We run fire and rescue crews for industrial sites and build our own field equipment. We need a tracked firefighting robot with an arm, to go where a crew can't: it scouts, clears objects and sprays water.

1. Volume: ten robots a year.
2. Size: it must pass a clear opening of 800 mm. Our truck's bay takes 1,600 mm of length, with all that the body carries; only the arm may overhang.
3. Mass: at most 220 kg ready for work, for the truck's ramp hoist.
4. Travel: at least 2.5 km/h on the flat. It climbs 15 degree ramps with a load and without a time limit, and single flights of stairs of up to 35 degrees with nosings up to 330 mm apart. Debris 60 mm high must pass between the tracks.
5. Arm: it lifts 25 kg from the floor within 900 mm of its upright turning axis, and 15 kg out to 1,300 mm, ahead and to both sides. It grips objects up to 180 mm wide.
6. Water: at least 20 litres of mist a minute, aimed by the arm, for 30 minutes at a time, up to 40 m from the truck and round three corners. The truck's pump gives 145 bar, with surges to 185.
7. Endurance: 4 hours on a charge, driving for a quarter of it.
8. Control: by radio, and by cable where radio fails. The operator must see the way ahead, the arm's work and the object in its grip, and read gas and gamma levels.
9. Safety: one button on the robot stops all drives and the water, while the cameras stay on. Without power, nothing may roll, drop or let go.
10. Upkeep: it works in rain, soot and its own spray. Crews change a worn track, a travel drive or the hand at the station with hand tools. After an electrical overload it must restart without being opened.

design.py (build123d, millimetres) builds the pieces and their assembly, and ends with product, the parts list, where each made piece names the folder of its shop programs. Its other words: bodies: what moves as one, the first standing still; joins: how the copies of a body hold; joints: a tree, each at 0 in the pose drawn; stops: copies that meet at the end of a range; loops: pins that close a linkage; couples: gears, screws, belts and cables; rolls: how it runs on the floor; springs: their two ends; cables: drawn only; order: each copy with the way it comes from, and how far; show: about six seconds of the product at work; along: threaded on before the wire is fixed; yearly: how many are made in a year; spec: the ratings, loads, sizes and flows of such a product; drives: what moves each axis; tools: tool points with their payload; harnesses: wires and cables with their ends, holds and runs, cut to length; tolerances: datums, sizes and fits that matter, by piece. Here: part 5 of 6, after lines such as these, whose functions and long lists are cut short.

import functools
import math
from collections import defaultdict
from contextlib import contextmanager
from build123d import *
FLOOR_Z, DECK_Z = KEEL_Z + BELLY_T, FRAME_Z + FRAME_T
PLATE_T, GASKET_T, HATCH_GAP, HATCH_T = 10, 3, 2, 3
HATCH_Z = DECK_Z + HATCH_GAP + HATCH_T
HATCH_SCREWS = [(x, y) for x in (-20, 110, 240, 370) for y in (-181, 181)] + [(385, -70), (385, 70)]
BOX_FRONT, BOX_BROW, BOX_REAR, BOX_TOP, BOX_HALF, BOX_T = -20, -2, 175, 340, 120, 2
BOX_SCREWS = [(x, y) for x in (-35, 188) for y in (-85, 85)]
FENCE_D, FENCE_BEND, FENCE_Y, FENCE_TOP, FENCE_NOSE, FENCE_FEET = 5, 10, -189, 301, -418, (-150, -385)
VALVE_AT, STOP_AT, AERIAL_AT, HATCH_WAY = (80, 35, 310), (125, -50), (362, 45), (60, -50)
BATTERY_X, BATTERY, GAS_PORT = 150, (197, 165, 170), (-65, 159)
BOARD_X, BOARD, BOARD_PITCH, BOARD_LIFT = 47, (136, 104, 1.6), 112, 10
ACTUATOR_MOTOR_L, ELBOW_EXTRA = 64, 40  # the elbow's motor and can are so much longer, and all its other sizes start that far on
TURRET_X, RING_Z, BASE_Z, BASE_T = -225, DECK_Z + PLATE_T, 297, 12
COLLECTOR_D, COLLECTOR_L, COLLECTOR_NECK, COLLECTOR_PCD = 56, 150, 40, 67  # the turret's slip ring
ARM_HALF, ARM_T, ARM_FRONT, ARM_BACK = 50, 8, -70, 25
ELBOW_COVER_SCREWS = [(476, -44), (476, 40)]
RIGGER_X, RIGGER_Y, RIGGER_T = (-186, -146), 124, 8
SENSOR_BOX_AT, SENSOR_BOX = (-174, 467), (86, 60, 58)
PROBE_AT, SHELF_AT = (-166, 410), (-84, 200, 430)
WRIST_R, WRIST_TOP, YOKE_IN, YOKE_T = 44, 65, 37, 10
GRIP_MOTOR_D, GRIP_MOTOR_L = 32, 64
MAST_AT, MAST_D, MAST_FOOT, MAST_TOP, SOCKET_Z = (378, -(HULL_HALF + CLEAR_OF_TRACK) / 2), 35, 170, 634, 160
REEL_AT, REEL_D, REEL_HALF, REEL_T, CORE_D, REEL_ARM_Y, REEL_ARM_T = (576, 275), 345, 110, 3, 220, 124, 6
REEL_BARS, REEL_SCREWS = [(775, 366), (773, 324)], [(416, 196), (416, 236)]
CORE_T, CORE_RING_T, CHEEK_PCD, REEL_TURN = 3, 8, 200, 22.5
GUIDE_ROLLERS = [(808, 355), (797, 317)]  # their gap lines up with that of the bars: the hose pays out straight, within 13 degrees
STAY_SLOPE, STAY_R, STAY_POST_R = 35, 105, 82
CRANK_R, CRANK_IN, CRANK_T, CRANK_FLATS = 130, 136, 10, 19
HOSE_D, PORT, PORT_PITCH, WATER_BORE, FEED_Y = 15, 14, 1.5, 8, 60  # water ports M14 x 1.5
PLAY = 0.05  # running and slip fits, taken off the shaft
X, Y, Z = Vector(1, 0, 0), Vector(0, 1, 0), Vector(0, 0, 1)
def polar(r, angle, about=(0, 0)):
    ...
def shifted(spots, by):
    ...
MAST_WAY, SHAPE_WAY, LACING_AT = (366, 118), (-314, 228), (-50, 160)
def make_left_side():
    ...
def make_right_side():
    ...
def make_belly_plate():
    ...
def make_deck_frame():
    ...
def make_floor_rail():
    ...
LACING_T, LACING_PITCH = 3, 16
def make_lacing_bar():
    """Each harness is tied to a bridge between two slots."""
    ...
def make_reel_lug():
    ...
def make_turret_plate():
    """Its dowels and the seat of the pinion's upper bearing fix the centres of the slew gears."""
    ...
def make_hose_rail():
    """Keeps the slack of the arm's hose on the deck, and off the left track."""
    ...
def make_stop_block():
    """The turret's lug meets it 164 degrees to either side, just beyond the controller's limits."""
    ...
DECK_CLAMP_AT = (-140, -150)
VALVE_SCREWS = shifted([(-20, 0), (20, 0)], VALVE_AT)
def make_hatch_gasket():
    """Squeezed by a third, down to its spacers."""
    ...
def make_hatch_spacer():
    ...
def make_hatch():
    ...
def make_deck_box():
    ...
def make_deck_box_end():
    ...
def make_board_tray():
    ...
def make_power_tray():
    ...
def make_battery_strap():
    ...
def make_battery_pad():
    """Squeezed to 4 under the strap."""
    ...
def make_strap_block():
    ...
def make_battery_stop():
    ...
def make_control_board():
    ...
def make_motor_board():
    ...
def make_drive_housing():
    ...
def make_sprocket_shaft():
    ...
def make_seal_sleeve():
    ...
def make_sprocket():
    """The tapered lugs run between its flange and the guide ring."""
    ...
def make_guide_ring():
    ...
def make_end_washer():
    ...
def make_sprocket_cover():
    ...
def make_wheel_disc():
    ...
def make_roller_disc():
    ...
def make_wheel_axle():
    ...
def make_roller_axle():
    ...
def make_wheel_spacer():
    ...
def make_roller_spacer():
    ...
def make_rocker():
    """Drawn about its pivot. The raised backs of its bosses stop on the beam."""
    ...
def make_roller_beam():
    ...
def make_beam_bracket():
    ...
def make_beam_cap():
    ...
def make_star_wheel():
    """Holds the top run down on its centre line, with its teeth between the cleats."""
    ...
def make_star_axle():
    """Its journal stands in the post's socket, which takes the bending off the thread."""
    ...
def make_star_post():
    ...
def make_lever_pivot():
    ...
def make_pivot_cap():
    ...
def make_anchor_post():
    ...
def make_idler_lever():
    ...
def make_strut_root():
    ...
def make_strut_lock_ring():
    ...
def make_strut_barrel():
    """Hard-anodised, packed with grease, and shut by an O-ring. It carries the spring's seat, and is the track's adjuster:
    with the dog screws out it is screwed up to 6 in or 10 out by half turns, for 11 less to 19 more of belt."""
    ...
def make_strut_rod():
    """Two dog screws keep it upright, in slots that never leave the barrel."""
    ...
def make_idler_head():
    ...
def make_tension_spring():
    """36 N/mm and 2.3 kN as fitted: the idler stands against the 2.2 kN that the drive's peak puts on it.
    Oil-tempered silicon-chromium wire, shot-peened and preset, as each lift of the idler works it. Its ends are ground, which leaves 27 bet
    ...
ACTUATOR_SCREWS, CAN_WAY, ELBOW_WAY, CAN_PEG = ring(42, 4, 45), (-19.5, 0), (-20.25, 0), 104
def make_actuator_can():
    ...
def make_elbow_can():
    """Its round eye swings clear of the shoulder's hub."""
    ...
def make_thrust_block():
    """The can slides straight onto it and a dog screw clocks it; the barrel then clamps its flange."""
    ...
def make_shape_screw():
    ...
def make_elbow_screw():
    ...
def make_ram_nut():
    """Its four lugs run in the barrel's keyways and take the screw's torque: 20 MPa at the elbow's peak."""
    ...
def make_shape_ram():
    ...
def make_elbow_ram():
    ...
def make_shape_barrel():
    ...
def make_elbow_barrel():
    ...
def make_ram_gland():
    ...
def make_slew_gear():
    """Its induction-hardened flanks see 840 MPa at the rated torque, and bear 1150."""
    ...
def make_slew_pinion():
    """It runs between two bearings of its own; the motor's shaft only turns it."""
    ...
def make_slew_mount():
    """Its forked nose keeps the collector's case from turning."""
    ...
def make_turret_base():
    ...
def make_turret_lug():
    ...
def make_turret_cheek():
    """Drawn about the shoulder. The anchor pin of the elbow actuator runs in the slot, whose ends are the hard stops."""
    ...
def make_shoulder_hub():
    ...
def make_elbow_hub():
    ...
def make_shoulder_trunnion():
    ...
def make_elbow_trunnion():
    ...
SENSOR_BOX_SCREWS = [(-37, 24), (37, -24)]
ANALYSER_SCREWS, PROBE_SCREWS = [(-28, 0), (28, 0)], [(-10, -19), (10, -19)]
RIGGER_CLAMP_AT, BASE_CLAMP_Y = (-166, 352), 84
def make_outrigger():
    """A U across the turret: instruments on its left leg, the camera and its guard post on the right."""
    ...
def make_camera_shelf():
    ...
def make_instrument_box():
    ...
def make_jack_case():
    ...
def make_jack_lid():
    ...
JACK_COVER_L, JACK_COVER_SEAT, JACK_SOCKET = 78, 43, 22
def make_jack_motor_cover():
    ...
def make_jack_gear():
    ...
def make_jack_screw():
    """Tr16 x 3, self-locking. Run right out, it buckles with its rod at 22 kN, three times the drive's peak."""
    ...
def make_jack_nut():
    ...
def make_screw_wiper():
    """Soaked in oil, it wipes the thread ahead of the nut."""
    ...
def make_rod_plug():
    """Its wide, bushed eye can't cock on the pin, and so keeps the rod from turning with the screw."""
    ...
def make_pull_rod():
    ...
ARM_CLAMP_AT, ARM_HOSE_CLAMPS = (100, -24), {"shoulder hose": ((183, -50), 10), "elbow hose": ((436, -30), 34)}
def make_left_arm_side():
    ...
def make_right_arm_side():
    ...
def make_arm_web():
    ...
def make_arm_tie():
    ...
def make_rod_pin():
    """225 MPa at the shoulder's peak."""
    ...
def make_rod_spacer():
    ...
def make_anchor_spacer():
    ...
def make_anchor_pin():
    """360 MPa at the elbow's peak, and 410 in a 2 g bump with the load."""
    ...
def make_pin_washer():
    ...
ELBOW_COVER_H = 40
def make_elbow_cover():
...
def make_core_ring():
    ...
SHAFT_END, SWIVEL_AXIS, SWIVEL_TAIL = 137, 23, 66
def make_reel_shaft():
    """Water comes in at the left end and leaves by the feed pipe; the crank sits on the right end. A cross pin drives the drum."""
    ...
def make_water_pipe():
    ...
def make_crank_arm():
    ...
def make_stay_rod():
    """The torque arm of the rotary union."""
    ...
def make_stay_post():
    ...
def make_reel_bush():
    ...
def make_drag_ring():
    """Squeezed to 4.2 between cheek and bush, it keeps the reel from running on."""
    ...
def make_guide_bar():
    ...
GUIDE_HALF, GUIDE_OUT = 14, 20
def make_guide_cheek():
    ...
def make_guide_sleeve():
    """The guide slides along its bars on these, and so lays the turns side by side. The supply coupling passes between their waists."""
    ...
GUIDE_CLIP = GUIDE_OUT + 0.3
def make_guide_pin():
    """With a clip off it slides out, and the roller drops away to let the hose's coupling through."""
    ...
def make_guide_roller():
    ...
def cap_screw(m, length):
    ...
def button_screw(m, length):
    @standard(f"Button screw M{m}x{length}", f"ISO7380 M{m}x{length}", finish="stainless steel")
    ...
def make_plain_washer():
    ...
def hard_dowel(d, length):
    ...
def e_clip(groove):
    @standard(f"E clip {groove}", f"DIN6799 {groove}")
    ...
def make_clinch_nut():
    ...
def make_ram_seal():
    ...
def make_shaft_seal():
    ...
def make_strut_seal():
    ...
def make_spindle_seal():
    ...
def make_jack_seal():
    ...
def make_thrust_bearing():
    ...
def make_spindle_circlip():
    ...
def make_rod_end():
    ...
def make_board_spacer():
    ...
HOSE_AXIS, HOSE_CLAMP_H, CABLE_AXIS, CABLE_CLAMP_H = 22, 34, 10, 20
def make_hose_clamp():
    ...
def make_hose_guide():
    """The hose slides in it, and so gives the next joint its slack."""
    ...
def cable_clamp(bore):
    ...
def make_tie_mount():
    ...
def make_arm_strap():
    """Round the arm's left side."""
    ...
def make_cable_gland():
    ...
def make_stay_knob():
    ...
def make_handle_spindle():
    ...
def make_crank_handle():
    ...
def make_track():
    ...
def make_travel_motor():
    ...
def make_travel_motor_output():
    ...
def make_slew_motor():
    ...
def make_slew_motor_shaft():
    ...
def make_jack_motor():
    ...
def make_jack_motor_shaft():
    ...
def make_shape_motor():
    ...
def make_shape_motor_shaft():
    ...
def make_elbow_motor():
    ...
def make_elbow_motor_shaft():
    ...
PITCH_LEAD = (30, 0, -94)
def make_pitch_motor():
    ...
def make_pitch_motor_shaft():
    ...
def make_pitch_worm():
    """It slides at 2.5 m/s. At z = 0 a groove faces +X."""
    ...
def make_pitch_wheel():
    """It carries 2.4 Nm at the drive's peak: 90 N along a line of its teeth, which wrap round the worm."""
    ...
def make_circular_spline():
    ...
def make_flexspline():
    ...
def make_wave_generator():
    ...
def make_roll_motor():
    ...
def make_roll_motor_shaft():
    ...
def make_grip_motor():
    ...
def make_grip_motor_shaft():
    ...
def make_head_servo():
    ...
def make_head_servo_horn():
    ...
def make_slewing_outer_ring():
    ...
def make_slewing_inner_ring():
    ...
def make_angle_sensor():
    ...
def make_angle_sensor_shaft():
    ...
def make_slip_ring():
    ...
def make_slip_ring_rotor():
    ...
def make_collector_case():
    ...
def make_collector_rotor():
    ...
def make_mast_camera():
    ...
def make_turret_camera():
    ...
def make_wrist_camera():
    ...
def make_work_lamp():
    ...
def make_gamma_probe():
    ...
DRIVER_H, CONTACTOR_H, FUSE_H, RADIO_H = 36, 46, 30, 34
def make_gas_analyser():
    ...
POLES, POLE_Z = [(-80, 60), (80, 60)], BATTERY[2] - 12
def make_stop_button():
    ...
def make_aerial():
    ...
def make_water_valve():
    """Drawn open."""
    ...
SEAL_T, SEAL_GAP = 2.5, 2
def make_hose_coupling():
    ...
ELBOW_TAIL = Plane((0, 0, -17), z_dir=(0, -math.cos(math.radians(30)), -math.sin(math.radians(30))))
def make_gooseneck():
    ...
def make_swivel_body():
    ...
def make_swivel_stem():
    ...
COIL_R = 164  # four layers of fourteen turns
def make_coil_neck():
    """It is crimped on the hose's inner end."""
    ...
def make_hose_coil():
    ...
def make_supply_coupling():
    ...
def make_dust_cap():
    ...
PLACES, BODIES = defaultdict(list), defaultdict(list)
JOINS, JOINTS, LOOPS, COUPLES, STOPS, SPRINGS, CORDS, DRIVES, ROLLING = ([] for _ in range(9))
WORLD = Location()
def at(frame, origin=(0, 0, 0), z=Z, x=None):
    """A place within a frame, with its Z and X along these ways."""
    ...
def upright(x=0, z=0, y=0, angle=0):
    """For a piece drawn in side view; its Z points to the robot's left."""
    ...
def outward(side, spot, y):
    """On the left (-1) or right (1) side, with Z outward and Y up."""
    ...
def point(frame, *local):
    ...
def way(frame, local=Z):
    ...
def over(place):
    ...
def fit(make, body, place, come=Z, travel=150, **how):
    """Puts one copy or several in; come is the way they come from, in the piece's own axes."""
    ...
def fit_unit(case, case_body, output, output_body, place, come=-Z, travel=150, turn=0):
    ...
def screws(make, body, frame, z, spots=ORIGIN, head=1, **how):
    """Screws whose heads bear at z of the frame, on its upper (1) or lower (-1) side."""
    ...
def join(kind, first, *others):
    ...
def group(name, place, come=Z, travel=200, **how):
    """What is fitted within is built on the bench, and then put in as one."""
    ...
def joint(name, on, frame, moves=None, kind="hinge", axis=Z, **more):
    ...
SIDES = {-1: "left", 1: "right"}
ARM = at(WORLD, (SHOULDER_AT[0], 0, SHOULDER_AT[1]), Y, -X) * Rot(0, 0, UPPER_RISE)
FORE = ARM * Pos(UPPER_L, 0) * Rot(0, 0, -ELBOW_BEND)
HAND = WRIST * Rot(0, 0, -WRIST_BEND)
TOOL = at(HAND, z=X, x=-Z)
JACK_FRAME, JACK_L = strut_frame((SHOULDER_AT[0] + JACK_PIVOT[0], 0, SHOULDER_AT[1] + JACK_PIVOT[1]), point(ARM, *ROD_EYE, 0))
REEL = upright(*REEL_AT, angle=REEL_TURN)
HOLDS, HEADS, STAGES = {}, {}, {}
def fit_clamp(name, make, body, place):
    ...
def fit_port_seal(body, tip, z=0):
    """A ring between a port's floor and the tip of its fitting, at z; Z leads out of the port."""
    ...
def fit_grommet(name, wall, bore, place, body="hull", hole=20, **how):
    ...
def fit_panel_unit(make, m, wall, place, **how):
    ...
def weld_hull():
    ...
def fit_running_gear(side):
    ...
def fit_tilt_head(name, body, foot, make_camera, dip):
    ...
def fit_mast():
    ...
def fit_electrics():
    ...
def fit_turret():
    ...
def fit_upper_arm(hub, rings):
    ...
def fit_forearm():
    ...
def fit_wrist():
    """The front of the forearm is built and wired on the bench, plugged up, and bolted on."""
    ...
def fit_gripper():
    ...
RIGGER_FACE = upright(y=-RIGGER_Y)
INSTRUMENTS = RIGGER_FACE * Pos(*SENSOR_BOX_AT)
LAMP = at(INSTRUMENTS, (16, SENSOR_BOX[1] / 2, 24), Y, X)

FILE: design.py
def fit_instruments():
    fit_tilt_head("turret camera", "turret", Pos(*SHELF_AT), make_turret_camera, 8)
    for make, place, spots in ((make_gas_analyser, INSTRUMENTS, ANALYSER_SCREWS), (make_gamma_probe, RIGGER_FACE * Pos(*PROBE_AT), PROBE_SCREWS)):
        fit(make, "turret", place, travel=40)
        screws(cap_screw(4, 12), "turret", place, 5, spots)
    for side, bore in ((-1, 9.5), (1, 6)):
        fit_clamp(f"{SIDES[side]} leg", cable_clamp(bore), "turret", outward(side, RIGGER_CLAMP_AT, RIGGER_Y))
    fit_clamp("arm foot", cable_clamp(9), "upper arm", at(ARM, (*ARM_CLAMP_AT, -ARM_HALF), -Z))
    join("glue", "Turret plate-1", fit(make_hose_rail, "hull", Pos(0, FENCE_Y), travel=30))
    fit_clamp("deck hose", make_hose_guide, "hull", Pos(*DECK_CLAMP_AT, RING_Z))
    for name, (spot, slope) in ARM_HOSE_CLAMPS.items():
        fit_clamp(name, make_hose_clamp, "upper arm", ARM * Pos(*spot, ARM_HALF) * Rot(0, 0, slope))


VALVE = Pos(*VALVE_AT)
PIPES = [at(VALVE, (19 * side, 0, 0), X * side, Z * -side) for side in SIDES]
COUPLINGS = [pipe * Pos(0, 0, PIPE_L - 10) for pipe in PIPES]


def fit_covers():
    with group("instrument box", INSTRUMENTS):
        fit(make_instrument_box, "turret", INSTRUMENTS)
        fit(make_work_lamp, "turret", LAMP)
    screws(cap_screw(4, 60), "turret", INSTRUMENTS, SENSOR_BOX[2] - 4, SENSOR_BOX_SCREWS)
    fit(make_elbow_cover, "upper arm", ARM * Pos(0, 0, -ARM_HALF), -Z)
    screws(cap_screw(4, 40), "upper arm", ARM, 7 - ARM_HALF - ELBOW_COVER_H, ELBOW_COVER_SCREWS, -1)
    guard = at(FORE, (0, WRIST_TOP, 0), Y, X)
    fit(make_motor_guard, "forearm", guard)
    screws(button_screw(4, 10), "forearm", guard, 2, GUARD_SCREWS)
    fit(make_hatch_gasket, "hull", Pos(0, 0, DECK_Z - (GASKET_T - HATCH_GAP) / 2), travel=100)
    fit(make_hatch_spacer, "hull", [Pos(x, y, DECK_Z) for x, y in HATCH_SCREWS + BOX_SCREWS[:2]], travel=20)
    with group("hatch", WORLD, path=[[0, 0, 15], [50, 0, 0], [0, 0, 150]]):
        under = HATCH_Z - HATCH_T
        hatch = fit(make_hatch, "hull", Pos(0, 0, under))
        join("press", hatch, *fit(make_clinch_nut, "hull", [over(Pos(x, y, under)) for x, y in BOX_SCREWS[2:]]))
        fit_grommet("hatch grommet", HATCH_T, 3.5, Pos(*HATCH_WAY, under))
        fit(make_water_valve, "hull", Pos(*VALVE_AT[:2], HATCH_Z))
        screws(button_screw(5, 12), "hull", WORLD, under, VALVE_SCREWS, -1)
        fit_panel_unit(make_aerial, 10, HATCH_T, Pos(*AERIAL_AT, HATCH_Z))
        with group("deck box", WORLD, travel=80):
            join("weld", fit(make_deck_box, "hull", upright()), *[fit(make_deck_box_end, "hull", upright(y=y), come) for y, come in ((BOX_T - BOX_HALF, Z), (BOX_HALF, -Z))])
            fit_panel_unit(make_stop_button, 22, BOX_T, Pos(*STOP_AT, BOX_TOP))
        screws(button_screw(5, 8), "hull", WORLD, HATCH_Z + BOX_T, BOX_SCREWS[2:])
        for pipe, coupling, make in zip(PIPES, COUPLINGS, (make_gooseneck, make_hose_coupling)):
            fit_port_seal("hull", pipe)
            fit(make_water_pipe, "hull", pipe)
            fit_port_seal("hull", pipe, PIPE_L + SEAL_GAP)
            fit(make, "hull", coupling)
    screws(button_screw(5, 12), "hull", WORLD, HATCH_Z, HATCH_SCREWS)
    screws(button_screw(5, 16), "hull", WORLD, HATCH_Z + BOX_T, BOX_SCREWS[:2])


SWIVEL_PLACE, REEL_PIPE = upright(*REEL_AT, -SHAFT_END, STAY_SLOPE + 180), REEL * FEED_PIPE
FERRULE = at(WORLD, (755, 30, 222), -Z)
DUST_CAP = FERRULE * Pos(12, 0, 125)  # 73 above the floor


def fit_drum():
    ends = [at(REEL, z=Z * side) * Pos(0, 0, REEL_HALF - REEL_T) for side in SIDES]
    core = fit(make_reel_core, "reel", REEL)
    saddle = REEL * SADDLE
    join("weld", core, fit(make_saddle_plate, "reel", saddle, X, 40), *[fit(make_core_ring, "reel", end * Pos(0, 0, -CORE_RING_T)) for end in ends])
    for end in ends:
        fit(make_reel_cheek, "reel", end)
        screws(button_screw(5, 12), "reel", end, REEL_T, CHEEK_SCREWS)
        if end is ends[0]:  # the inside is fitted through the open end
            join("press", fit(make_reel_shaft, "reel", REEL, travel=300), fit(hard_dowel(10, 120), "reel", at(REEL, (-10.2, 0, -FEED_Y), X)))
            fit(make_water_pipe, "reel", REEL_PIPE, travel=200)  # with thread sealant in the shaft
            fit_port_seal("reel", REEL_PIPE, PIPE_L + SEAL_GAP)
            fit(make_coil_neck, "reel", REEL * FEED_NECK)
            fit(make_hose_saddle, "reel", saddle, -X)
            screws(cap_screw(6, 25), "reel", saddle * Plane.YZ.location, SADDLE_EAR, SADDLE_SCREWS, -1)
    fit(make_hose_coil, "reel", REEL, in_place="wound")


def fit_hose_guide(arms):
    body, travel = "hose guide", REEL_ARM_Y - GUIDE_OUT
    with group(body, WORLD, X):
        cheeks = [fit(make_guide_cheek, body, upright(y=-GUIDE_HALF))]
        sleeves = fit(make_guide_sleeve, body, [upright(*spot) for spot in REEL_BARS], -Z)
        cheeks.append(fit(make_guide_cheek, body, upright(y=GUIDE_OUT), -Z))
        for tube in sleeves:
            join("press", tube, *cheeks)
        fit(make_guide_bar, "hull", [upright(*spot) for spot in REEL_BARS], travel=250)
    joint(body, "hull", upright(*REEL_BARS[0]), kind="slide", axis=-Z, range=[-travel, travel], holds_by="hand")
    STOPS.extend({"joint": body, "at": side * travel, "between": [cheek, arm]} for side, cheek, arm in zip(SIDES, cheeks, arms))


def fit_guide_rollers():
    """They go in once the hose's end has been passed between the bars."""
    for name, spot in zip(("upper guide roller", "lower guide roller"), GUIDE_ROLLERS):
        place = upright(*spot)
        fit(make_guide_roller, name, place * Pos(0, 0, 0.5 - GUIDE_HALF), X)
        fit(make_guide_pin, "hose guide", place, travel=60)
        fit(e_clip(4), "hose guide", [at(place, z=Z * side) * Pos(0, 0, GUIDE_CLIP + PLAY) for side in SIDES], -X, 12)
        joint(name, "hose guide", place)


def fit_reel():
    arms, face = [], REEL_ARM_Y + REEL_ARM_T
    with group("reel", WORLD, X, 300):
        fit_drum()
        for side in SIDES:
            end = at(REEL, z=Z * -side)
            drag = fit(make_drag_ring, "reel", end * Pos(0, 0, REEL_HALF))
            with group(f"{SIDES[side]} reel arm", end):
                arms.append(fit(make_reel_arm, "hull", upright(y=side * REEL_ARM_Y + REEL_ARM_T * (side > 0))))
                reel_bush = fit(make_reel_bush, "hull", end, -Z)
                join("press", arms[-1], reel_bush)
                if side < 0:
                    fit(make_stay_post, "hull", upright(*STAY_POST_AT, -face, STAY_SLOPE))
                    screws(button_screw(6, 16), "hull", upright(), REEL_ARM_Y, [STAY_POST_AT], -1)
        fit_hose_guide(arms)
        for side in SIDES:
            screws(cap_screw(8, 20), "hull", upright(), side * face, REEL_BARS, side)
        fit_port_seal("reel", SWIVEL_PLACE, -16)
        fit_unit(make_swivel_body, "hull", make_swivel_stem, "reel", SWIVEL_PLACE, Z)
        stay = at(SWIVEL_PLACE, (0, 0, SWIVEL_AXIS), -X)
        fit(make_stay_rod, "hull", stay)
        fit(make_stay_knob, "hull", stay * Pos(0, 0, STAY_R - 10))
        crank = over(REEL) * Pos(0, 0, CRANK_IN) * Rot(0, 0, 60)
        fit(make_crank_arm, "reel", crank)
        fit(make_end_washer, "reel", crank * Pos(0, 0, CRANK_T))
        screws(cap_screw(10, 25), "reel", crank, CRANK_T + 4)
        fit_unit(make_handle_spindle, "reel", make_crank_handle, "crank handle", crank * Pos(CRANK_R, 0, CRANK_T), Z)
        fit(make_supply_coupling, "hose end", FERRULE, travel=30)
        fit(make_dust_cap, "dust cap", DUST_CAP, travel=30)
        fit_guide_rollers()
    for side in SIDES:
        screws(cap_screw(8, 16), "hull", upright(), side * face, REEL_SCREWS, side)
    joint("reel", "hull", REEL, holds_by=[drag, reel_bush])
    joint("crank handle", "reel", crank * Pos(CRANK_R, 0, 50))
    for name, on, place in (("hose end", "hull", FERRULE), ("dust cap", "hose end", DUST_CAP)):
        joint(name, on, place, kind="ball", slack=True)


def assemble():
    weld_hull()
    fit_mast()
    for side in SIDES:
        fit_running_gear(side)
    fit_electrics()
    fit_upper_arm(*fit_turret())
    fit_instruments()
    fit_forearm()
    fit_wrist()
    fit_gripper()
    fit_covers()
    fit_reel()


def copies(make):
    return [place * make() for place in PLACES[make.name]]


assemble()


# ======== Wiring: the nets on the boards' sockets, from pin 1 on
CAN_PINS = ["CANH", "CANL", "GND", "RUN"]
PHASE_PINS = "M1U M1V M1W M2U M2V M2W".split()
MOTOR_PINS = "M4+ M4- +BRAKE BRAKE M3+ M3- M5+ M5- M6+ M6- +GRIP GND".split()
FEEDBACK_PINS = [net for k in range(1, 7) for net in ("+5V", "GND", f"A{k}", f"B{k}")] + ["+5V", "GND", "ANGLE1", "+5V", "GND", "ANGLE2", "SPEED", "DIRECTION"]
GRIP_PINS = ["+GRIP", "GND", "A5", "B5", "SPEED", "DIRECTION"]
CAMERA_PINS = [["+12V", "GND", f"VIDEO{k}", "GND"] for k in (1, 2, 3)]
TURRET_PINS = [*CAMERA_PINS[1], *CAMERA_PINS[2], "+12V", "LAMP", "+12V", "GND", "GAS", "+12V", "GND", "GAMMA"]
RADIO_PINS, DECK_PINS = ["+12V_RADIO", "GND", "TX", "RX", "VIDEO", "GND"], ["STOP", "VALVE", "+24V", "STOP"]

# Supply: two 12 V 45 Ah batteries in series through the isolator give 24 V; it trips at 80 A, and is reset from outside.
#   Self-resetting fuses behind the contactor: 40 A to each traction driver, 15 A to the chassis's motor board, 25 A to the arm's. Before it: 5 A to the control board, 10 A from the charging socket.
#   Each bridge senses or limits its motor's current, and the boards move no more axes at once than draw 14 and 22 A.
#   The shoulder draws 9.8 A rated and 15.4 at its peak, the elbow 7.4 and 11.2: their bridges bear 16 A, and board plug and collector 20.
#   The control board makes 12 V 2 A for the radio and 12 V 2 A for cameras, probes and lamp; each board makes its own 5 V 1 A, from up to 42 V.
#   The stop button feeds the coils of contactor and valve and, through 2 A, the RUN core of the CAN cable.
#   That core alone enables the traction drivers and lifts the brakes; the processors sense it, and turn their bridges off.
#   What the motors generate behind the open contactor goes back to the batteries through the return diode.
# Absolute and multi-turn encoders send their count on A (data) and B (clock): no axis needs homing, and the brushless motors are commutated by it.
# Traction drivers: travel motor (three phases), brake and encoder of their side.
# Motor board-1, by the Chassis harness: 1 and 2 track shape (three phases), 3 turret with brake, 5 mast camera tilt, 6 mast pan.
# Motor board-2, by the Turret feed and the collector: 1 shoulder and 2 elbow (three phases), 3 wrist pitch and 4 wrist roll with brakes,
#   6 turret camera tilt, and both angle sensors. The grip motor has its own driver, and leaves bridge 5 idle:
#   the slip ring brings it a steady 24 V, fused at 2.5 A, with SPEED and DIRECTION, and takes its count back to input 5.
HARNESSES = []
COLOURS = {"+": "red", "GND": "black", "A": "yellow", "BRAKE": "grey", "B": "green", "CANH": "yellow", "CANL": "green", "VIDEO": "violet"}
SIGNAL, CORES = "AWG28 PTFE", {"AWG28": 0.08, "AWG26": 0.14, "AWG24": 0.25, "AWG20": 0.5}


def place_of(copy):
    name, _, number = copy.rpartition("-")
    return PLACES[name][int(number) - 1]


class Harness:
    def __init__(self, name, after):
        self.data = {"name": name, "after": after, "ends": {}, "holds": {}, "runs": [], "wires": [], "cables": []}
        self.pins = {}
        HARNESSES.append(self.data)

    def plug(self, name, board, ref, **more):
        self.data["ends"][name] = {"board": board, "ref": ref, **more}

    def end(self, name, copy, by, spot, out=Z, row=None, **more):
        """A terminal or lead, in the axes of its piece."""
        frame = place_of(copy)
        self.data["ends"][name] = {"on": copy, "by": by, "at": point(frame, *spot), "out": way(frame, out), **({"row": way(frame, row)} if row else {}), **more}

    def inline(self, name, other, by, body, spot, out, frame=WORLD, **more):
        """A plug pair where two harnesses part; out leads into this one."""
        for loom, mate, sign in ((self, other, 1), (other, self, -1)):
            loom.data["ends"][name] = {"by": by, "body": body, "at": point(frame, *spot), "out": way(frame, out * sign), "row": way(frame), "mates": f"{mate.data['name']}.{name}", "fitted_in_place": True, **more}

    def fork(self, name, spot, along, frame=WORLD):
        self.data["holds"][name] = {"at": point(frame, *spot), "along": way(frame, along)}

    def lace(self, name, bridge, d):
        self.data["holds"][name] = {"tie": "Lacing bar-1", "at": [LACING_AT[0], bridge * LACING_PITCH, LACING_AT[1] + LACING_T + 0.5 + d / 2], "along": [1, 0, 0]}

    def run(self, *via, frame=WORLD, **more):
        """Ends and holds by name, free lengths, and the points along which the fitter leads it."""
        self.data["holds"].update({name: HOLDS[name] for name in via if name in HOLDS and name not in self.data["ends"]})
        self.data["runs"].append({"via": [point(frame, *v) if isinstance(v, tuple) else v for v in via], **more})

    def wires(self, nets, start, first, end, last, size, amps):
        """Joins neighbouring pins of two ends."""
        for k, net in enumerate(nets):
            colour = next((c for head, c in COLOURS.items() if net.startswith(head)), {"+": "brown", "-": "blue", "U": "brown", "V": "orange", "W": "blue"}.get(net[-1], "white"))
            self.data["wires"].append([net, f"{start}.{first + k}", f"{end}.{last + k}", f"{size} {colour}", amps])
            self.pins[end, last + k] = self.data["wires"][-1]

    def jacket(self, count, kind, d):
        """The last wires are the cores of one cable."""
        cores = []
        for net, start, end, size, amps in self.data["wires"][-count:]:
            (start, first), (end, last), (gauge, _, colour) = start.split("."), end.split("."), size.split()
            cores.append([net, first, last, f"{colour} {CORES[gauge]} mm2", amps])
        del self.data["wires"][-count:]
        self.data["cables"].append({"kind": f"{count}x{CORES[gauge]} {kind}", "d": d, "from": start, "to": end, "cores": cores})

    def signals(self, nets, start, first, end, last, amps):
        """Signals are screened from the motor wires that they run beside."""
        if nets:
            self.wires(nets, start, first, end, last, SIGNAL, amps)
            self.jacket(len(nets), "screened robot cable", 2.2)

    def channel(self, k, end, size, amps, feedback=4, brake=False):
        socket, pins = ("phases", PHASE_PINS) if k <= 2 else ("motors", MOTOR_PINS)
        phases = [net for net in pins if net.startswith(f"M{k}")]
        self.wires(phases, socket, pins.index(phases[0]) + 1, end, 1, size, amps)
        self.signals(FEEDBACK_PINS[4 * k - 4:][:feedback], "feedback", 4 * k - 3, end, len(phases) + 1, 0.02)
        for pin, net in enumerate(("+BRAKE", "BRAKE") * brake, len(phases) + feedback + 1):
            self.wires([net], "motors", MOTOR_PINS.index(net) + 1, end, pin, "AWG24 PTFE", 0.25)

    def carry_on(self, other, name, end, first, count):
        """Takes the other harness's wires on from these pins of their plug pair to an end."""
        for k in range(count):
            net, _, pin, *kind = other.pins[name, first + k]
            self.data["wires"].append([net, pin, f"{end}.{k + 1}", *kind])

    def head(self, name, k, socket, nets):
        """The tilt servo and the camera behind the clamp of a camera head."""
        foot, servo, camera = HEADS[name]
        self.end("tilt", servo, "M8 5", (-22, 0, -SERVO_SOCKET), -X, fitted_in_place=True)
        self.end("camera", camera, "M8 4", (-30, 0, 23) if name == "mast camera" else (-36, 0, 18), -X, exit=way(place_of(camera), -Z), fitted_in_place=True)
        self.run(name, 105, (68, -14, 20), (64, -40, 36), "tilt", frame=foot, cover="white sleeve")
        self.run(name, 205, (88, 3, 30), (92, 6, 80), (50, 10, 105), "camera", frame=foot, cover="white sleeve")
        self.channel(k, "tilt", "AWG24 PTFE", 0.3, 3)
        self.signals(nets, socket, 1, "camera", 1, 0.5)


class TurretHarness(Harness):
    """It starts on the collector's rotor; the feed takes each of its wires on from the collector's case to the boards."""

    def __init__(self, name, after, feed, side):
        super().__init__(name, after)
        self.feed, label = feed, SIDES[side]
        self.end("rotor", "Collector rotor-1", "lead", (*polar(COLLECTOR_NECK / 2, 50 * side), 22), (*polar(1, 70 * side), 0), Z, pitch=0.2)
        self.fork(f"{label} turn", (-122, side * 110, 337), (0, side, 0.4))
        self.run("rotor", 94, (-198, side * 58, 323), f"{label} base", 60, f"{label} turn", 60, f"{label} leg", cover="white sleeve")

    def wires(self, nets, start, first, end, last, size, amps):
        self.feed.wires(nets, start, first, "case", len(self.feed.pins) + 1, size, amps)
        super().wires(nets, "rotor", len(self.pins) + 1, end, last, size, amps)

    def jacket(self, count, kind, d):
        self.feed.jacket(count, kind, d)
        super().jacket(count, kind, d)


def wire_power():
    after, heavy, medium = "@right battery strap", "16 mm2 silicone", "6 mm2 silicone"
    link = Harness("Battery link", "Panel nut M26-1")  # the isolator's terminals are torqued while the bay is empty
    for k, side in enumerate(SIDES, 1):
        link.end(f"pole{k}", f"Battery-{k}", "ring M6", (-side * POLES[1][0], POLES[1][1], POLE_Z), X * -side, Z, after=after)
    link.end("isolator", "Isolator-1", "screw", (13, 0, -18), X, Y, pitch=9)
    link.run("isolator", 205, (375, -90, 150), (376, -40, 205), "pole1")
    link.run("isolator", 265, (375, -60, 128), (376, 10, 195), "pole2")
    link.wires(["MIDDLE1"], "pole1", 1, "isolator", 2, heavy, 70)
    link.wires(["MIDDLE2"], "pole2", 1, "isolator", 1, heavy, 70)

    leads = Harness("Battery leads", after)
    leads.end("fuses", "Fuse block-1", "ferrule", (16, -20, FUSE_H), row=Y, pitch=10)
    leads.lace("bar", -3, 14)
    leads.fork("fork", (60, -10, 225), (3, 1, 1))
    leads.run("fuses", 290, (-260, -32, 185), (-170, -50, 180), "bar", 135, "fork", cover="sleeve")
    for k, (side, net) in enumerate(((-1, "+BATTERY"), (1, "GND")), 1):
        leads.end(f"pole{k}", f"Battery-{k}", "ring M6", (side * POLES[1][0], POLES[1][1], POLE_Z), X * side, Z)
        leads.run("fork", 110, f"pole{k}")
        leads.wires([net], f"pole{k}", 1, "fuses", k, heavy, 70)

    main = Harness("Contactor leads", after)
    main.end("fuses", "Fuse block-1", "ferrule", (16, -52, FUSE_H), row=Y, pitch=10)
    main.end("contactor", "Contactor-1", "ferrule", (-12, 0, CONTACTOR_H), row=Y, pitch=14)
    main.run("fuses", 160, (-257, -90, 190), "contactor")
    main.wires(["+FUSED", "+DRIVES"], "fuses", 1, "contactor", 1, heavy, 70)

    for k, (side, label) in enumerate(SIDES.items(), 1):
        feed = Harness(f"{label.title()} driver supply", after)
        feed.end("fuses", "Fuse block-1", "ferrule", (-16, side * 50, FUSE_H), row=Y, pitch=7.5)
        feed.end("driver", f"Traction driver-{k}", "ferrule", (0, 0, DRIVER_H), row=Y, pitch=7.5)
        feed.run("fuses", 120, (-308, side * 88, 168), "driver")
        feed.wires(["+24V", "GND"], "fuses", 1, "driver", 1, medium, 34)
        travel = Harness(f"{label.title()} travel motor", after)
        travel.end("motor", f"Travel motor-{k}", "lead", (-side * 36, 0, -165), X * -side, Z, pitch=3)
        travel.end("driver", f"Traction driver-{k}", "ferrule", (-22, 0, DRIVER_H), row=Y, pitch=6)
        travel.run("motor", 200, (-345, side * 45, 195), (-328, side * 100, 205), "driver", cover="sleeve")
        travel.wires(["MU", "MV", "MW"], "driver", 1, "motor", 1, medium, 34)
        travel.wires(["+24V", "BRAKE", "+5V", "GND", "A", "B"], "driver", 4, "motor", 4, "AWG24 PTFE", 0.4)
        travel.jacket(6, "screened cable", 4)
        gas = Harness(f"{label.title()} battery vent", after)
        gas.end("battery", f"Battery-{k}", "fitting", (-side * (BATTERY[0] / 2 + 2), *GAS_PORT), X * -side)
        gas.end("vent", f"Gas vent-{k}", "fitting", (0, 0, -12), -Z)
        gas.run("battery", 34.5, "vent")
        gas.data["cables"].append({"kind": "PU hose 6x4", "d": 6, "from": "battery", "to": "vent"})

    boards = Harness("Board supply", after)
    boards.end("fuses", "Fuse block-1", "ferrule", (16, 40, FUSE_H), row=Y, pitch=5)
    boards.lace("bar", 3, 10)
    boards.run("fuses", 285, (-255, 52, 185), (-170, 54, 175), "bar", cover="sleeve")
    branches = [("chassis", "Motor board-1", "2.5 mm2", 14, 185, (-15, 10, 180), (-11, -60, 170)), ("control", "Control board-1", "0.75 mm2", 4, 70),
                ("arm", "Motor board-2", "AWG12 silicone", 22, 150, (-15, 80, 180), (-11, 125, 170))]
    for k, (name, board, size, amps, *route) in enumerate(branches):
        boards.plug(name, board, "J1")
        boards.run("bar", *route, name)
        boards.wires(["+24V", "GND"][::1 if name == "control" else -1], "fuses", 2 * k + 1, name, 1, size, amps)


def wire_signals():
    after, keyed = STAGES["boards in"], "a J2 label on each plug"
    bus = Harness("CAN bus", after)  # the traction drivers at its two ends have their 120 ohm terminators switched in
    bus.plug("control", "Control board-1", "J2", keyed=keyed)
    for k, side in enumerate(SIDES, 1):
        y = side * BOARD_PITCH - 33
        bus.plug(f"board{k}", f"Motor board-{k}", "J2", keyed=keyed)
        bus.end(f"driver{k}", f"Traction driver-{k}", "ferrule", (22, side * 16, DRIVER_H), row=Y, pitch=3.5)
        bus.lace(f"bar{k}", side * 10, 3)
        bus.run("control", 150, (122, (y - 33) / 2, 145), f"board{k}", 195 + 10 * side, (70, y + side * 15, 150), f"bar{k}", 260, (-240, side * 160, 170), f"driver{k}")
        for start, end in (("control", f"board{k}"), (f"board{k}", f"driver{k}")):
            bus.wires(CAN_PINS[:3], start, 1, end, 1, "AWG24 PTFE", 0.05)
            bus.wires(CAN_PINS[3:], start, 4, end, 4, "AWG24 PTFE", 0.9)
            bus.jacket(4, "screened twisted cable", 3.6)

    coil = Harness("Contactor coil", after)
    coil.plug("control", "Control board-1", "J7")
    coil.end("coil", "Contactor-1", "ferrule", (12, 0, CONTACTOR_H), row=Y, pitch=5)
    coil.lace("bar", -5, 2)
    coil.run("control", 110, (-18, -40, 152), "bar", 190, (-180, -115, 175), "coil", cover="sleeve")
    coil.wires(["STOP", "COIL"], "control", 1, "coil", 1, "AWG22 PTFE", 0.25)

    radio = Harness("Radio", after)
    radio.plug("control", "Control board-1", "J3")
    radio.end("radio", "Radio-1", "Micro-Fit 2x3", (12, -10, RADIO_H), row=Y)
    radio.lace("bar", 4, 4)
    radio.run("control", 92, (-22, 46, 150), "bar", 195, (-180, 105, 170), "radio")
    radio.wires(RADIO_PINS, "control", 1, "radio", 1, "AWG24 PTFE", 0.7)
    radio.jacket(6, "screened cable", 4)

    link = Harness("Tail", after)
    link.end("modem", "Radio-1", "Micro-Fit 2x2", (12, 12, RADIO_H), row=Y)
    link.end("sender", "Radio-1", "SMA", (-12, 12, RADIO_H))
    link.end("tether", "Tether socket-1", "solder", (0, 0, -12), -Z, X, pitch=2.5)
    link.end("aerial", "Aerial-1", "SMA", (0, 0, -10), -Z)
    link.end("charger", "Charging socket-1", "solder", (0, 0, -12), -Z, X, pitch=6)
    link.end("fuses", "Fuse block-1", "ferrule", (-16, 15, FUSE_H), row=Y, pitch=5)
    link.fork("fork", (-100, 175, 190), X)
    link.run("fuses", 345, (-305, 45, 195), (-255, 110, 208), (-175, 155, 203), "fork", cover="sleeve")
    link.run("modem", 150, (-180, 148, 182), "fork")
    link.run("sender", 175, (-195, 148, 195), "fork")
    link.run("fork", 125, "right middle", 280, "right rear", cover="tape")
    link.run("right rear", 320, (345, 170, 180), (370, 125, 135), (366, 60, 150), "aerial")
    link.run("right rear", 125, (340, 176, 140), "tether")
    link.run("right rear", 105, "charger", cover="sleeve")
    link.wires(["+CHARGE", "GND"], "charger", 1, "fuses", 1, "AWG16 PTFE", 8)
    link.wires(["TD+", "RD+", "TD-", "RD-"], "modem", 1, "tether", 1, "AWG26 PTFE", 0.05)
    link.jacket(4, "screened twisted cable", 3.2)
    link.data["cables"].append({"kind": "coax RG316", "d": 2.5, "from": "sender", "to": "aerial"})

    deck = Harness("Deck box", "@hatch")  # laid while the hatch is built, and plugged in before it is lowered
    deck.plug("control", "Control board-1", "J6", after="Hatch gasket-1")
    deck.end("valve", "Water valve-1", "lead", (-17, 40, 40), -X, Y, pitch=2)
    deck.end("stop", "Stop button-1", "lead", (0, 0, -24), -Z, Y, pitch=4)
    deck.fork("fork", (*HATCH_WAY, HATCH_Z + 26), Z)
    deck.run("control", 330, (5, -35, 165), (100, -30, 180), (115, -75, 205), (*HATCH_WAY, 235), "hatch grommet", 28, "fork", cover="sleeve")
    deck.run("fork", 110, (80, -50, 310), (110, -50, 290), "stop", cover="sleeve")
    deck.run("fork", 175, (46, -20, 322), (38, 35, 326), (38, 66, 312), "valve", cover="sleeve")
    deck.wires(DECK_PINS[:2], "control", 1, "valve", 1, "AWG22 PTFE", 0.5)
    deck.wires(DECK_PINS[2:], "control", 3, "stop", 1, "AWG22 PTFE", 2.3)


def wire_chassis():
    loom = Harness("Chassis", STAGES["boards in"])
    for name, board, ref in (("phases", "Motor board-1", "J3"), ("motors", "Motor board-1", "J5"), ("feedback", "Motor board-1", "J4"), ("video", "Control board-1", "J5")):
        loom.plug(name, board, ref, fitted_in_place=True)
    loom.lace("bar", -7, 6)
    loom.fork("boards", (25, -110, 168), X)
    loom.fork("front", (-85, -110, 170), X)
    loom.run("phases", 62, "boards", cover="sleeve")
    loom.run("motors", 80, (-10, -132, 160), "boards", cover="sleeve")
    loom.run("feedback", 120, (85, -104, 160), "boards", 80, "bar", 36, "front", cover="sleeve")
    loom.end("slew", "Slew motor-1", "Micro-Fit 2x4", (0, -26, -118), -Y, X, after="@turret on its plate")
    loom.run("front", 140, (-130, -90, 125), "slew", cover="sleeve")
    loom.run("front", 140, (-135, -150, 190), "left front", 35, "left", cover="sleeve")
    loom.run("front", 385, (-108, -70, 198), (-90, 0, 202), (-100, 130, 205), (-150, 178, 205), "right front", 35, "right", cover="sleeve")
    loom.channel(3, "slew", "AWG20 PTFE", 4.5, brake=True)
    for k, (side, label) in enumerate(SIDES.items(), 1):
        x, z = SHAPE_WAY
        lead = Harness(f"{label.title()} shape motor", STAGES["boards in"])
        loom.inline(label, lead, "Mini-Fit 2x4", "hull", (-235, side * 178, 202), X)
        loom.channel(k, label, "AWG16 PTFE", 4.5)
        lead.end("motor", f"Shape motor-{k}", "lead", (*CAN_WAY, -ACTUATOR_MOTOR_L), -Z, Y, pitch=0.8)
        lead.run(label, 115, (-272, side * 160, 210), (x + 8, side * 160, z), f"{label} grommet", 145, (x, side * 230, z), (x + 8, side * 278, 218), f"{label} shape can", 13.5, "motor")
        lead.wires(PHASE_PINS[3 * k - 3:3 * k], label, 1, "motor", 1, "AWG20 PTFE", 4.5)
        lead.wires(FEEDBACK_PINS[4 * k - 4:4 * k], label, 4, "motor", 4, SIGNAL, 0.02)
        lead.jacket(7, "cable", 4.5)
    loom.run("boards", 125, (65, -145, 180), "left middle", cover="sleeve")
    loom.run("video", 240, (100, -50, 175), (80, -150, 190), "left middle", cover="sleeve")
    loom.run("left middle", 180, "left rear", cover="sleeve")
    loom.end("pan", "Head servo-1", "lead", (12.5, 0, -30), -Z, Y, pitch=1.1)
    riser = [(*MAST_AT, SOCKET_Z), (*MAST_AT, MAST_TOP - 60)]
    loom.run("left rear", 150, (335, -176, 175), (362, -158, 140), "mast grommet", 556, *shifted(riser, (4, 0)), "pan", cover="sleeve")
    loom.run("mast grommet", 650, *riser, (*MAST_AT, MAST_TOP + 50), "mast camera", cover="white sleeve")
    loom.channel(6, "pan", "AWG24 PTFE", 0.3, 3)
    loom.head("mast camera", 5, "video", CAMERA_PINS[0])


def wire_turret():
    """The collector's lower lead ends in plugs under the hatch, so the turret lifts off with it. Gives this feed."""
    feed, white = Harness("Turret feed", "@turret on its plate"), "white sleeve"
    for name, board, ref in (("phases", "Motor board-2", "J3"), ("motors", "Motor board-2", "J5"), ("feedback", "Motor board-2", "J4"), ("video", "Control board-1", "J4")):
        feed.plug(name, board, ref)
    feed.end("case", "Collector case-1", "lead", (*polar(COLLECTOR_D / 2, 50), 8 - COLLECTOR_L), (*polar(1, 50), 0), Z, pitch=0.2)
    feed.lace("bar", 6, 11)
    feed.run("phases", 80, "bar", cover="sleeve")
    feed.run("motors", 68, "bar", cover="sleeve")
    feed.run("feedback", 190, (70, 112, 160), "bar", cover="tape")
    feed.run("video", 210, (70, 60, 160), "bar", 190, (-120, 88, 145), (-175, 58, 142), "case", cover="tape")

    # Right of the turret: the jack, the shoulder's angle sensor and the camera head
    loom = TurretHarness("Turret", HOLDS["gland"]["by"], feed, 1)
    loom.end("shoulder", "Jack motor-1", "M23 8", (0, 28, -JACK_SOCKET), Y, exit=way(JACK_FRAME, (0.8, 0, -0.6)), fitted_in_place=True)
    loom.end("shoulder angle", "Angle sensor-1", "lead", (0, 0, 18), pitch=1)
    loom.run("right leg", 260, (-225, 130, 410), (-215, 116, 480), "jack", cover=white)
    loom.run("jack", 135, (12, 102, -90), (45, 85, -122), (55, 62, -130), "shoulder", frame=JACK_FRAME, cover=white)
    loom.run("right leg", 150, (-235, 128, 375), "shoulder angle", cover=white)
    loom.run("right turn", 205, (-100, 170, 375), (*SHELF_AT[:2], 418), "turret camera", cover=white)
    loom.channel(1, "shoulder", "AWG14 PTFE", 9.8)
    loom.signals(FEEDBACK_PINS[24:27], "feedback", 25, "shoulder angle", 1, 0.02)
    loom.head("turret camera", 6, "video", CAMERA_PINS[1])
    return feed


def wire_arm(feed):
    loom, white, front = TurretHarness("Arm", HOLDS["gland"]["by"], feed, -1), "white sleeve", "@front of the forearm"

    # Left of the turret: the instruments
    loom.end("gamma", "Gamma probe-1", "lead", (16, 0, 16), X, pitch=1)
    loom.end("gas", "Gas analyser-1", "JST PH 3", (0, -12, 5), -Y, X)
    loom.end("lamp", "Work lamp-1", "lead", (-6, 0, 24), -X, pitch=1)
    loom.run("left turn", 105, (-118, -138, 385), "gamma", cover=white)
    loom.run("left leg", 147, (-200, -122, 385), (-195, -122, 425), "gas", cover=white)
    loom.run("left leg", 280, (-215, -120, 385), (-240, -130, 470), (-215, -146, 520), "lamp", cover=white)
    loom.wires(TURRET_PINS[8:10], "video", 9, "lamp", 1, SIGNAL, 0.4)
    for end, first, amps in (("gas", 10, 0.2), ("gamma", 13, 0.1)):
        loom.signals(TURRET_PINS[first:first + 3], "video", first + 1, end, 1, amps)

    # Up the arm
    lead = Harness("Elbow motor", loom.data["after"])
    loom.inline("elbow motor", lead, "M17 7", "upper arm", (122, -52, -16), X, ARM)
    lead.end("motor", "Elbow motor-1", "lead", (*ELBOW_WAY, -ACTUATOR_MOTOR_L - ELBOW_EXTRA), -Z, Y, pitch=0.8)
    loom.end("elbow angle", "Angle sensor-2", "lead", (-14, 0, 6), -X, Y, pitch=1)
    loom.run("left leg", 250, (-245, -112, 360), (-305, -72, 425), "arm foot", cover=white)
    loom.fork("slot", (205, -51, -34), X, ARM)
    loom.run("arm foot", 120, (140, -36, -58), (168, -44, -46), "slot", 30.5, "channel", 155, "elbow",
             310, (430, -85, -42), (500, -120, -70), (575, -80, -85), "gland", frame=ARM, cover=white)
    loom.run("slot", 38, "elbow motor", cover=white)
    lead.run("elbow motor", 92, (48, -42, -10), (42, -22, 0), "elbow can", 13.5, "motor", frame=ARM, cover=white)
    loom.run("elbow", 175, (415, -76, -42), (425, -60, -56), (450, -22, -54), (472, -19, -54), "elbow angle", frame=ARM, cover=white)
    loom.channel(2, "elbow motor", "AWG16 PTFE", 7.4)
    lead.carry_on(loom, "elbow motor", "motor", 1, 7)
    loom.signals(FEEDBACK_PINS[27:30], "feedback", 28, "elbow angle", 1, 0.02)

    # Forearm and wrist: a service loop behind the gland lets both plugs out of the rear flange, 100 clear of it.
    # They are sealed to IP67, and are screwed up before the flanges meet
    wrist, pitch = Harness("Wrist", STAGES["wrist leads"]), Harness("Pitch motor", HOLDS["yoke"]["by"])
    loom.inline("forearm", wrist, "M23 19", "forearm", (300, WRIST_WAY[1], -6), -X, FORE, after=front)
    loom.inline("pitch", pitch, "M17 8", "forearm", (290, 12, 6), -X, FORE, after=front)
    loom.fork("tube", (160, -6, 0), X, FORE)
    pitch.end("motor", "Pitch motor-1", "lead", PITCH_LEAD, -Z, Y, pitch=1)
    loom.run("gland", 250, (96, -10, -6), (66, -24, 8), (44, 0, 10), (66, 24, 10), (112, 16, 8), "tube", 82, "forearm", frame=FORE, cover=white)
    loom.run("tube", 84, "pitch", cover=white)
    pitch.run("pitch", 68, "motor", cover=white)
    loom.channel(3, "pitch", "AWG22 PTFE", 3.5, brake=True)
    pitch.carry_on(loom, "pitch", "motor", 1, 8)
    loom.channel(4, "forearm", "AWG24 PTFE", 1.5, brake=True)
    for k, (socket, pins, size, amps) in enumerate([("motors", MOTOR_PINS, "AWG24 PTFE", 1.5)] + 2 * [("feedback", FEEDBACK_PINS, SIGNAL, 0.02)]):
        loom.wires(GRIP_PINS[2 * k:2 * k + 2], socket, pins.index(GRIP_PINS[2 * k]) + 1, "forearm", 9 + 2 * k, size, amps)
    loom.jacket(4, "screened robot cable", 2.2)
    loom.signals(CAMERA_PINS[2], "video", 5, "forearm", 15, 0.25)
    wrist.fork("fork", (80, 44, 20), -Z, HAND)
    wrist.end("roll", "Roll motor-1", "lead", (-18, 13.5, -7), (-0.8, 0.6, 0), Z, pitch=1.1)
    wrist.end("ring", "Slip ring-1", "lead", (0, 6, RING_LEAD_S), Y, X, pitch=0.4)
    wrist.end("eye", "Wrist camera-1", "lead", (-13, 0, 80), -X, Z, pitch=1)
    wrist.run("forearm", 71, "wrist gland", 92, "wrist tube", 158, (535, 6, 102), "yoke", frame=FORE, cover=white)
    wrist.run("yoke", 135, (88, 18, 97), (84, 44, 72), "fork", frame=HAND, cover="sleeve")
    wrist.run("fork", 42, (80, 30, 3), "ring cover", 9.6, "ring", frame=HAND)
    wrist.run("fork", 105, "roll", cover="sleeve")
    wrist.run("fork", 81, "eye", cover="sleeve")
    wrist.carry_on(loom, "forearm", "roll", 1, 8)
    for end, first, count, kind, d in (("ring", 9, 6, "robot cable", 3), ("eye", 15, 4, "screened robot cable", 2.2)):
        wrist.carry_on(loom, "forearm", end, first, count)
        wrist.jacket(count, kind, d)

    hand = Harness("Hand", "Spindle circlip-1")  # it reaches 50 out of the spindle to be plugged, and coils up behind the motor
    hand.end("ring", "Slip ring rotor-1", "lead", (0, 0, 107), row=X, pitch=0.6)
    hand.end("grip", "Grip motor-1", "JST PH 6", (0, 0, -GRIP_MOTOR_L), -Z, X, fitted_in_place=True)
    hand.run("ring", 130, *[(*polar(9, 60 * k), 110 + 0.6 * k) for k in range(12)], "grip", frame=TOOL)
    hand.wires(GRIP_PINS[:2], "ring", 1, "grip", 1, "AWG26 PTFE", 1.5)
    hand.wires(GRIP_PINS[2:], "ring", 3, "grip", 3, SIGNAL, 0.02)


def tail_of(copy, tail):
    return place_of(copy) * tail.location


REEL_NECK, VALVE_NECK, NOZZLE_TAIL = tail_of("Coil neck-1", NECK_TAIL), tail_of("Gooseneck-1", NECK_TAIL), tail_of("Hose elbow-1", ELBOW_TAIL)


def lay_hoses():
    """The coil's free end; from the reel's union over the mast's clamp to the valve; and from the valve up the arm to the nozzle."""
    def fitting(body, frame, z, sign):
        return [body, point(frame, 0, 0, z), way(frame, Z * sign)]

    def clamped(body, name, sign=1):
        return [body, HOLDS[name]["at"], [sign * v for v in HOLDS[name]["along"]]]

    def led(body, frame, spot, along):
        return [body, point(frame, *spot), way(frame, along)]

    # Off the top of the coil and straight through the guide; out of use, the end is thrown back over the bars
    tail = [led("hull", upright(*REEL_AT, angle=62), (COIL_R - 4, 0, 0), -Y),
            *[led("hull", WORLD, *leg) for leg in (((774, 0, 345), (1, 0, -0.42)), ((802.5, 0, 336), (1, 0, -0.25)), ((844, 5, 372), (0, 0.1, 1)),
                                                  ((790, 20, 420), (-1, 0.2, 0)), ((747, 30, 372), (0, 0, -1)))], fitting("hose end", FERRULE, 0, 1), fitting("hose end", FERRULE, 26, 1)]
    feed = [fitting("hull", at(SWIVEL_PLACE, (0, 0, SWIVEL_AXIS), X), SWIVEL_TAIL, 1), ["hull", [432, -162, 246], [-0.75, 0, 0.65]], ["hull", [335, -160, 365], [-0.6, 0, 0.8]],
            ["hull", [252, -148, 547], [0, 0.1, 1]], clamped("hull", "mast hose"), ["hull", [468, -75, 523], [0, 0.15, -1]],
            ["hull", [365, 5, 335], [-1, 0.5, -0.5]], fitting("hull", COUPLINGS[1], COUPLING_L, -1)]
    bow = [led("upper arm", ARM, (*spot, ARM_HALF + HOSE_AXIS), polar(1, slope)) for *spot, slope in ((267, -92, -64), (334, -133, 1), (408, -73, 77))]
    arm = [fitting("hull", VALVE_NECK, COUPLING_L, 1), ["hull", [-64, -115, 294], [-0.65, -0.76, -0.05]], clamped("hull", "deck hose", -1),
           ["hull", [-330, -140, 285], [-1, 0.1, 0]], ["hull", [-500, -80, 272], [-1, 0.7, 0]], ["hull", [-586, 50, 336], [0.35, 0.62, 1]],
           ["turret", [-441, 78, 417], [0.8, -0.15, 0.72]], clamped("upper arm", "shoulder hose"), *bow, clamped("upper arm", "elbow hose"),
           ["forearm", [-547, 172, 965], [-0.1, 0.15, 1]], ["forearm", [-724, 166, 1131], [-0.9, -0.45, -0.05]], clamped("forearm", "forearm hose"),
           ["forearm", [-912, 70, 933], [-0.82, 0.44, -0.37]], ["forearm", [-962, 95, 934], [-0.83, 0.36, 0.42]], fitting("wrist", NOZZLE_TAIL, COUPLING_L, -1)]
    # The arm's hose measures 990 from the elbow's clamp to the nozzle, of which elbow and wrist take 950 at most.
    CORDS.extend({"d": HOSE_D, "finish": "#26282b rubber", "through": through} for through in (tail, feed, arm))
    CORDS.append({"d": 1, "finish": "stainless steel", "through": [led("hose end", FERRULE, (10, 0, 36), (1, 0, 2)), fitting("dust cap", DUST_CAP, 0, 1)]})


wire_power()
wire_signals()
wire_chassis()
wire_arm(wire_turret())
lay_hoses()


if __name__ == "__main__":
    assembly = Compound(children=[
        *copies(make_left_side),  # Left side
        *copies(make_right_side),  # Right side
        *copies(make_belly_plate),  # Belly plate
        *copies(make_deck_frame),  # Deck frame
        *copies(make_floor_rail),  # Floor rail
        *copies(make_lacing_bar),  # Lacing bar
        *copies(make_reel_lug),  # Reel lug
        *copies(make_turret_plate),  # Turret plate
        *copies(make_hose_rail),  # Hose rail
        *copies(make_stop_block),  # Stop block
        *copies(make_hatch_gasket),  # Hatch gasket
        *copies(make_hatch_spacer),  # Hatch spacer
        *copies(make_hatch),  # Hatch
        *copies(make_deck_box),  # Deck box
        *copies(make_deck_box_end),  # Deck box end
        *copies(make_board_tray),  # Board tray
        *copies(make_power_tray),  # Power tray
        *copies(make_battery_strap),  # Battery strap
        *copies(make_battery_pad),  # Battery pad
        *copies(make_strap_block),  # Strap block
        *copies(make_battery_stop),  # Battery stop
        *copies(make_control_board),  # Control board
        *copies(make_motor_board),  # Motor board
        *copies(make_drive_housing),  # Drive housing
        *copies(make_sprocket_shaft),  # Sprocket shaft
        *copies(make_seal_sleeve),  # Seal sleeve
        *copies(make_sprocket),  # Sprocket
        *copies(make_guide_ring),  # Guide ring
        *copies(make_end_washer),  # End washer
        *copies(make_sprocket_cover),  # Sprocket cover
        *copies(make_wheel_disc),  # Wheel disc
        *copies(make_roller_disc),  # Roller disc
        *copies(make_wheel_axle),  # Wheel axle
        *copies(make_roller_axle),  # Roller axle
        *copies(make_wheel_spacer),  # Wheel spacer
        *copies(make_roller_spacer),  # Roller spacer
        *copies(make_rocker),  # Rocker
        *copies(make_roller_beam),  # Roller beam
        *copies(make_beam_bracket),  # Beam bracket
        *copies(make_beam_cap),  # Beam cap
        *copies(make_star_wheel),  # Star wheel
        *copies(make_star_axle),  # Star axle
        *copies(make_star_post),  # Star post
        *copies(make_lever_pivot),  # Lever pivot
        *copies(make_pivot_cap),  # Pivot cap
        *copies(make_anchor_post),  # Anchor post
        *copies(make_idler_lever),  # Idler lever
        *copies(make_strut_root),  # Strut root
        *copies(make_strut_lock_ring),  # Strut lock ring
        *copies(make_strut_barrel),  # Strut barrel
        *copies(make_strut_rod),  # Strut rod
        *copies(make_idler_head),  # Idler head
        *copies(make_tension_spring),  # Tension spring
        *copies(make_actuator_can),  # Actuator can
        *copies(make_elbow_can),  # Elbow can
        *copies(make_thrust_block),  # Thrust block
        *copies(make_shape_screw),  # Shape screw
        *copies(make_elbow_screw),  # Elbow screw
        *copies(make_ram_nut),  # Ram nut
        *copies(make_shape_ram),  # Shape ram
        *copies(make_elbow_ram),  # Elbow ram
        *copies(make_shape_barrel),  # Shape barrel
        *copies(make_elbow_barrel),  # Elbow barrel
        *copies(make_ram_gland),  # Ram gland
        *copies(make_slew_gear),  # Slew gear
        *copies(make_slew_pinion),  # Slew pinion
        *copies(make_slew_mount),  # Slew mount
        *copies(make_turret_base),  # Turret base
        *copies(make_turret_lug),  # Turret lug
        *copies(make_turret_cheek),  # Turret cheek
        *copies(make_shoulder_hub),  # Shoulder hub
        *copies(make_elbow_hub),  # Elbow hub
        *copies(make_shoulder_trunnion),  # Shoulder trunnion
        *copies(make_elbow_trunnion),  # Elbow trunnion
        *copies(make_outrigger),  # Outrigger
        *copies(make_camera_shelf),  # Camera shelf
        *copies(make_instrument_box),  # Instrument box
        *copies(make_jack_case),  # Jack case
        *copies(make_jack_lid),  # Jack lid
        *copies(make_jack_motor_cover),  # Jack motor cover
        *copies(make_jack_gear),  # Jack gear
        *copies(make_jack_screw),  # Jack screw
        *copies(make_jack_nut),  # Jack nut
        *copies(make_screw_wiper),  # Screw wiper
        *copies(make_rod_plug),  # Rod plug
        *copies(make_pull_rod),  # Pull rod
        *copies(make_left_arm_side),  # Left arm side
        *copies(make_right_arm_side),  # Right arm side
        *copies(make_arm_web),  # Arm web
        *copies(make_arm_tie),  # Arm tie
        *copies(make_rod_pin),  # Rod pin
        *copies(make_rod_spacer),  # Rod spacer
        *copies(make_anchor_spacer),  # Anchor spacer
        *copies(make_anchor_pin),  # Anchor pin
        *copies(make_pin_washer),  # Pin washer
        *copies(make_elbow_cover),  # Elbow cover
        *copies(make_forearm_tube),  # Forearm tube
        *copies(make_forearm_clevis),  # Forearm clevis
        *copies(make_forearm_collar),  # Forearm collar
        *copies(make_rear_flange),  # Rear flange
        *copies(make_front_flange),  # Front flange
        *copies(make_wrist_tube),  # Wrist tube
        *copies(make_clamp_post),  # Clamp post
        *copies(make_guard_lug),  # Guard lug
        *copies(make_motor_guard),  # Motor guard
        *copies(make_wrist_housing),  # Wrist housing
        *copies(make_wrist_cover),  # Wrist cover
        *copies(make_bearing_retainer),  # Bearing retainer
        *copies(make_worm_shaft),  # Worm shaft
        *copies(make_pitch_hub),  # Pitch hub
        *copies(make_wrist_shaft),  # Wrist shaft
        *copies(make_output_ring),  # Output ring
        *copies(make_yoke_arm),  # Yoke arm
        *copies(make_drive_arm),  # Drive arm
        *copies(make_roll_case),  # Roll case
        *copies(make_slip_ring_cover),  # Slip ring cover
        *copies(make_notch_grommet),  # Notch grommet
        *copies(make_roll_nose),  # Roll nose
        *copies(make_roll_pinion),  # Roll pinion
        *copies(make_roll_idler),  # Roll idler
        *copies(make_roll_spindle),  # Roll spindle
        *copies(make_camera_clamp),  # Camera clamp
        *copies(make_lens_hood),  # Lens hood
        *copies(make_nozzle),  # Nozzle
        *copies(make_swirl_insert),  # Swirl insert
        *copies(make_palm_base),  # Palm base
        *copies(make_palm_plate),  # Palm plate
        *copies(make_screw_bridge),  # Screw bridge
        *copies(make_grip_screw),  # Grip screw
        *copies(make_grip_rack),  # Grip rack
        *copies(make_grip_nut),  # Grip nut
        *copies(make_grip_wheel),  # Grip wheel
        *copies(make_drive_link),  # Drive link
        *copies(make_guide_link),  # Guide link
        *copies(make_finger),  # Finger
        *copies(make_finger_pad),  # Finger pad
        *copies(make_mast_socket),  # Mast socket
        *copies(make_mast_tube),  # Mast tube
        *copies(make_pan_housing),  # Pan housing

        *copies(make_hose_arm),  # Hose arm
        *copies(make_tilt_housing),  # Tilt housing
        *copies(make_camera_bracket),  # Camera bracket
        *copies(make_camera_angle),  # Camera angle
        *copies(make_reel_arm),  # Reel arm
        *copies(make_reel_cheek),  # Reel cheek
        *copies(make_reel_core),  # Reel core
        *copies(make_hose_saddle),  # Hose saddle
        *copies(make_saddle_plate),  # Saddle plate
        *copies(make_core_ring),  # Core ring
        *copies(make_reel_shaft),  # Reel shaft
        *copies(make_water_pipe),  # Water pipe
        *copies(make_crank_arm),  # Crank arm
        *copies(make_stay_rod),  # Stay rod
        *copies(make_stay_post),  # Stay post
        *copies(make_reel_bush),  # Reel bush
        *copies(make_drag_ring),  # Drag ring
        *copies(make_guide_bar),  # Guide bar
        *copies(make_guide_cheek),  # Guide cheek
        *copies(make_guide_sleeve),  # Guide sleeve
        *copies(make_guide_pin),  # Guide pin
        *copies(make_guide_roller),  # Guide roller
        *copies(make_plain_washer),  # Plain washer
        *copies(make_clinch_nut),  # Clinch nut
        *copies(make_ram_seal),  # Ram seal
        *copies(make_shaft_seal),  # Shaft seal
        *copies(make_strut_seal),  # Strut seal
        *copies(make_spindle_seal),  # Spindle seal
        *copies(make_jack_seal),  # Jack seal
        *copies(make_thrust_bearing),  # Thrust bearing
        *copies(make_spindle_circlip),  # Spindle circlip
        *copies(make_rod_end),  # Rod end
        *copies(make_board_spacer),  # Board spacer
        *copies(make_hose_clamp),  # Hose clamp
        *copies(make_hose_guide),  # Hose guide
        *copies(make_tie_mount),  # Tie mount
        *copies(make_arm_strap),  # Arm strap
        *copies(make_cable_gland),  # Cable gland
        *copies(make_stay_knob),  # Stay knob
        *copies(make_handle_spindle),  # Handle spindle
        *copies(make_crank_handle),  # Crank handle
        *copies(make_track),  # Track
        *copies(make_travel_motor),  # Travel motor
        *copies(make_travel_motor_output),  # Travel motor output
        *copies(make_slew_motor),  # Slew motor
        *copies(make_slew_motor_shaft),  # Slew motor shaft
        *copies(make_jack_motor),  # Jack motor
        *copies(make_jack_motor_shaft),  # Jack motor shaft
        *copies(make_shape_motor),  # Shape motor
        *copies(make_shape_motor_shaft),  # Shape motor shaft
        *copies(make_elbow_motor),  # Elbow motor
        *copies(make_elbow_motor_shaft),  # Elbow motor shaft
        *copies(make_pitch_motor),  # Pitch motor
        *copies(make_pitch_motor_shaft),  # Pitch motor shaft
        *copies(make_pitch_worm),  # Pitch worm
        *copies(make_pitch_wheel),  # Pitch wheel
        *copies(make_circular_spline),  # Circular spline
        *copies(make_flexspline),  # Flexspline
        *copies(make_wave_generator),  # Wave generator
        *copies(make_roll_motor),  # Roll motor
        *copies(make_roll_motor_shaft),  # Roll motor shaft
        *copies(make_grip_motor),  # Grip motor
        *copies(make_grip_motor_shaft),  # Grip motor shaft
        *copies(make_head_servo),  # Head servo
        *copies(make_head_servo_horn),  # Head servo horn
        *copies(make_slewing_outer_ring),  # Slewing outer ring
        *copies(make_slewing_inner_ring),  # Slewing inner ring
        *copies(make_angle_sensor),  # Angle sensor
        *copies(make_angle_sensor_shaft),  # Angle sensor shaft
        *copies(make_slip_ring),  # Slip ring
        *copies(make_slip_ring_rotor),  # Slip ring rotor
        *copies(make_collector_case),  # Collector case
        *copies(make_collector_rotor),  # Collector rotor
        *copies(make_mast_camera),  # Mast camera
        *copies(make_turret_camera),  # Turret camera
        *copies(make_wrist_camera),  # Wrist camera
        *copies(make_work_lamp),  # Work lamp
        *copies(make_gamma_probe),  # Gamma probe
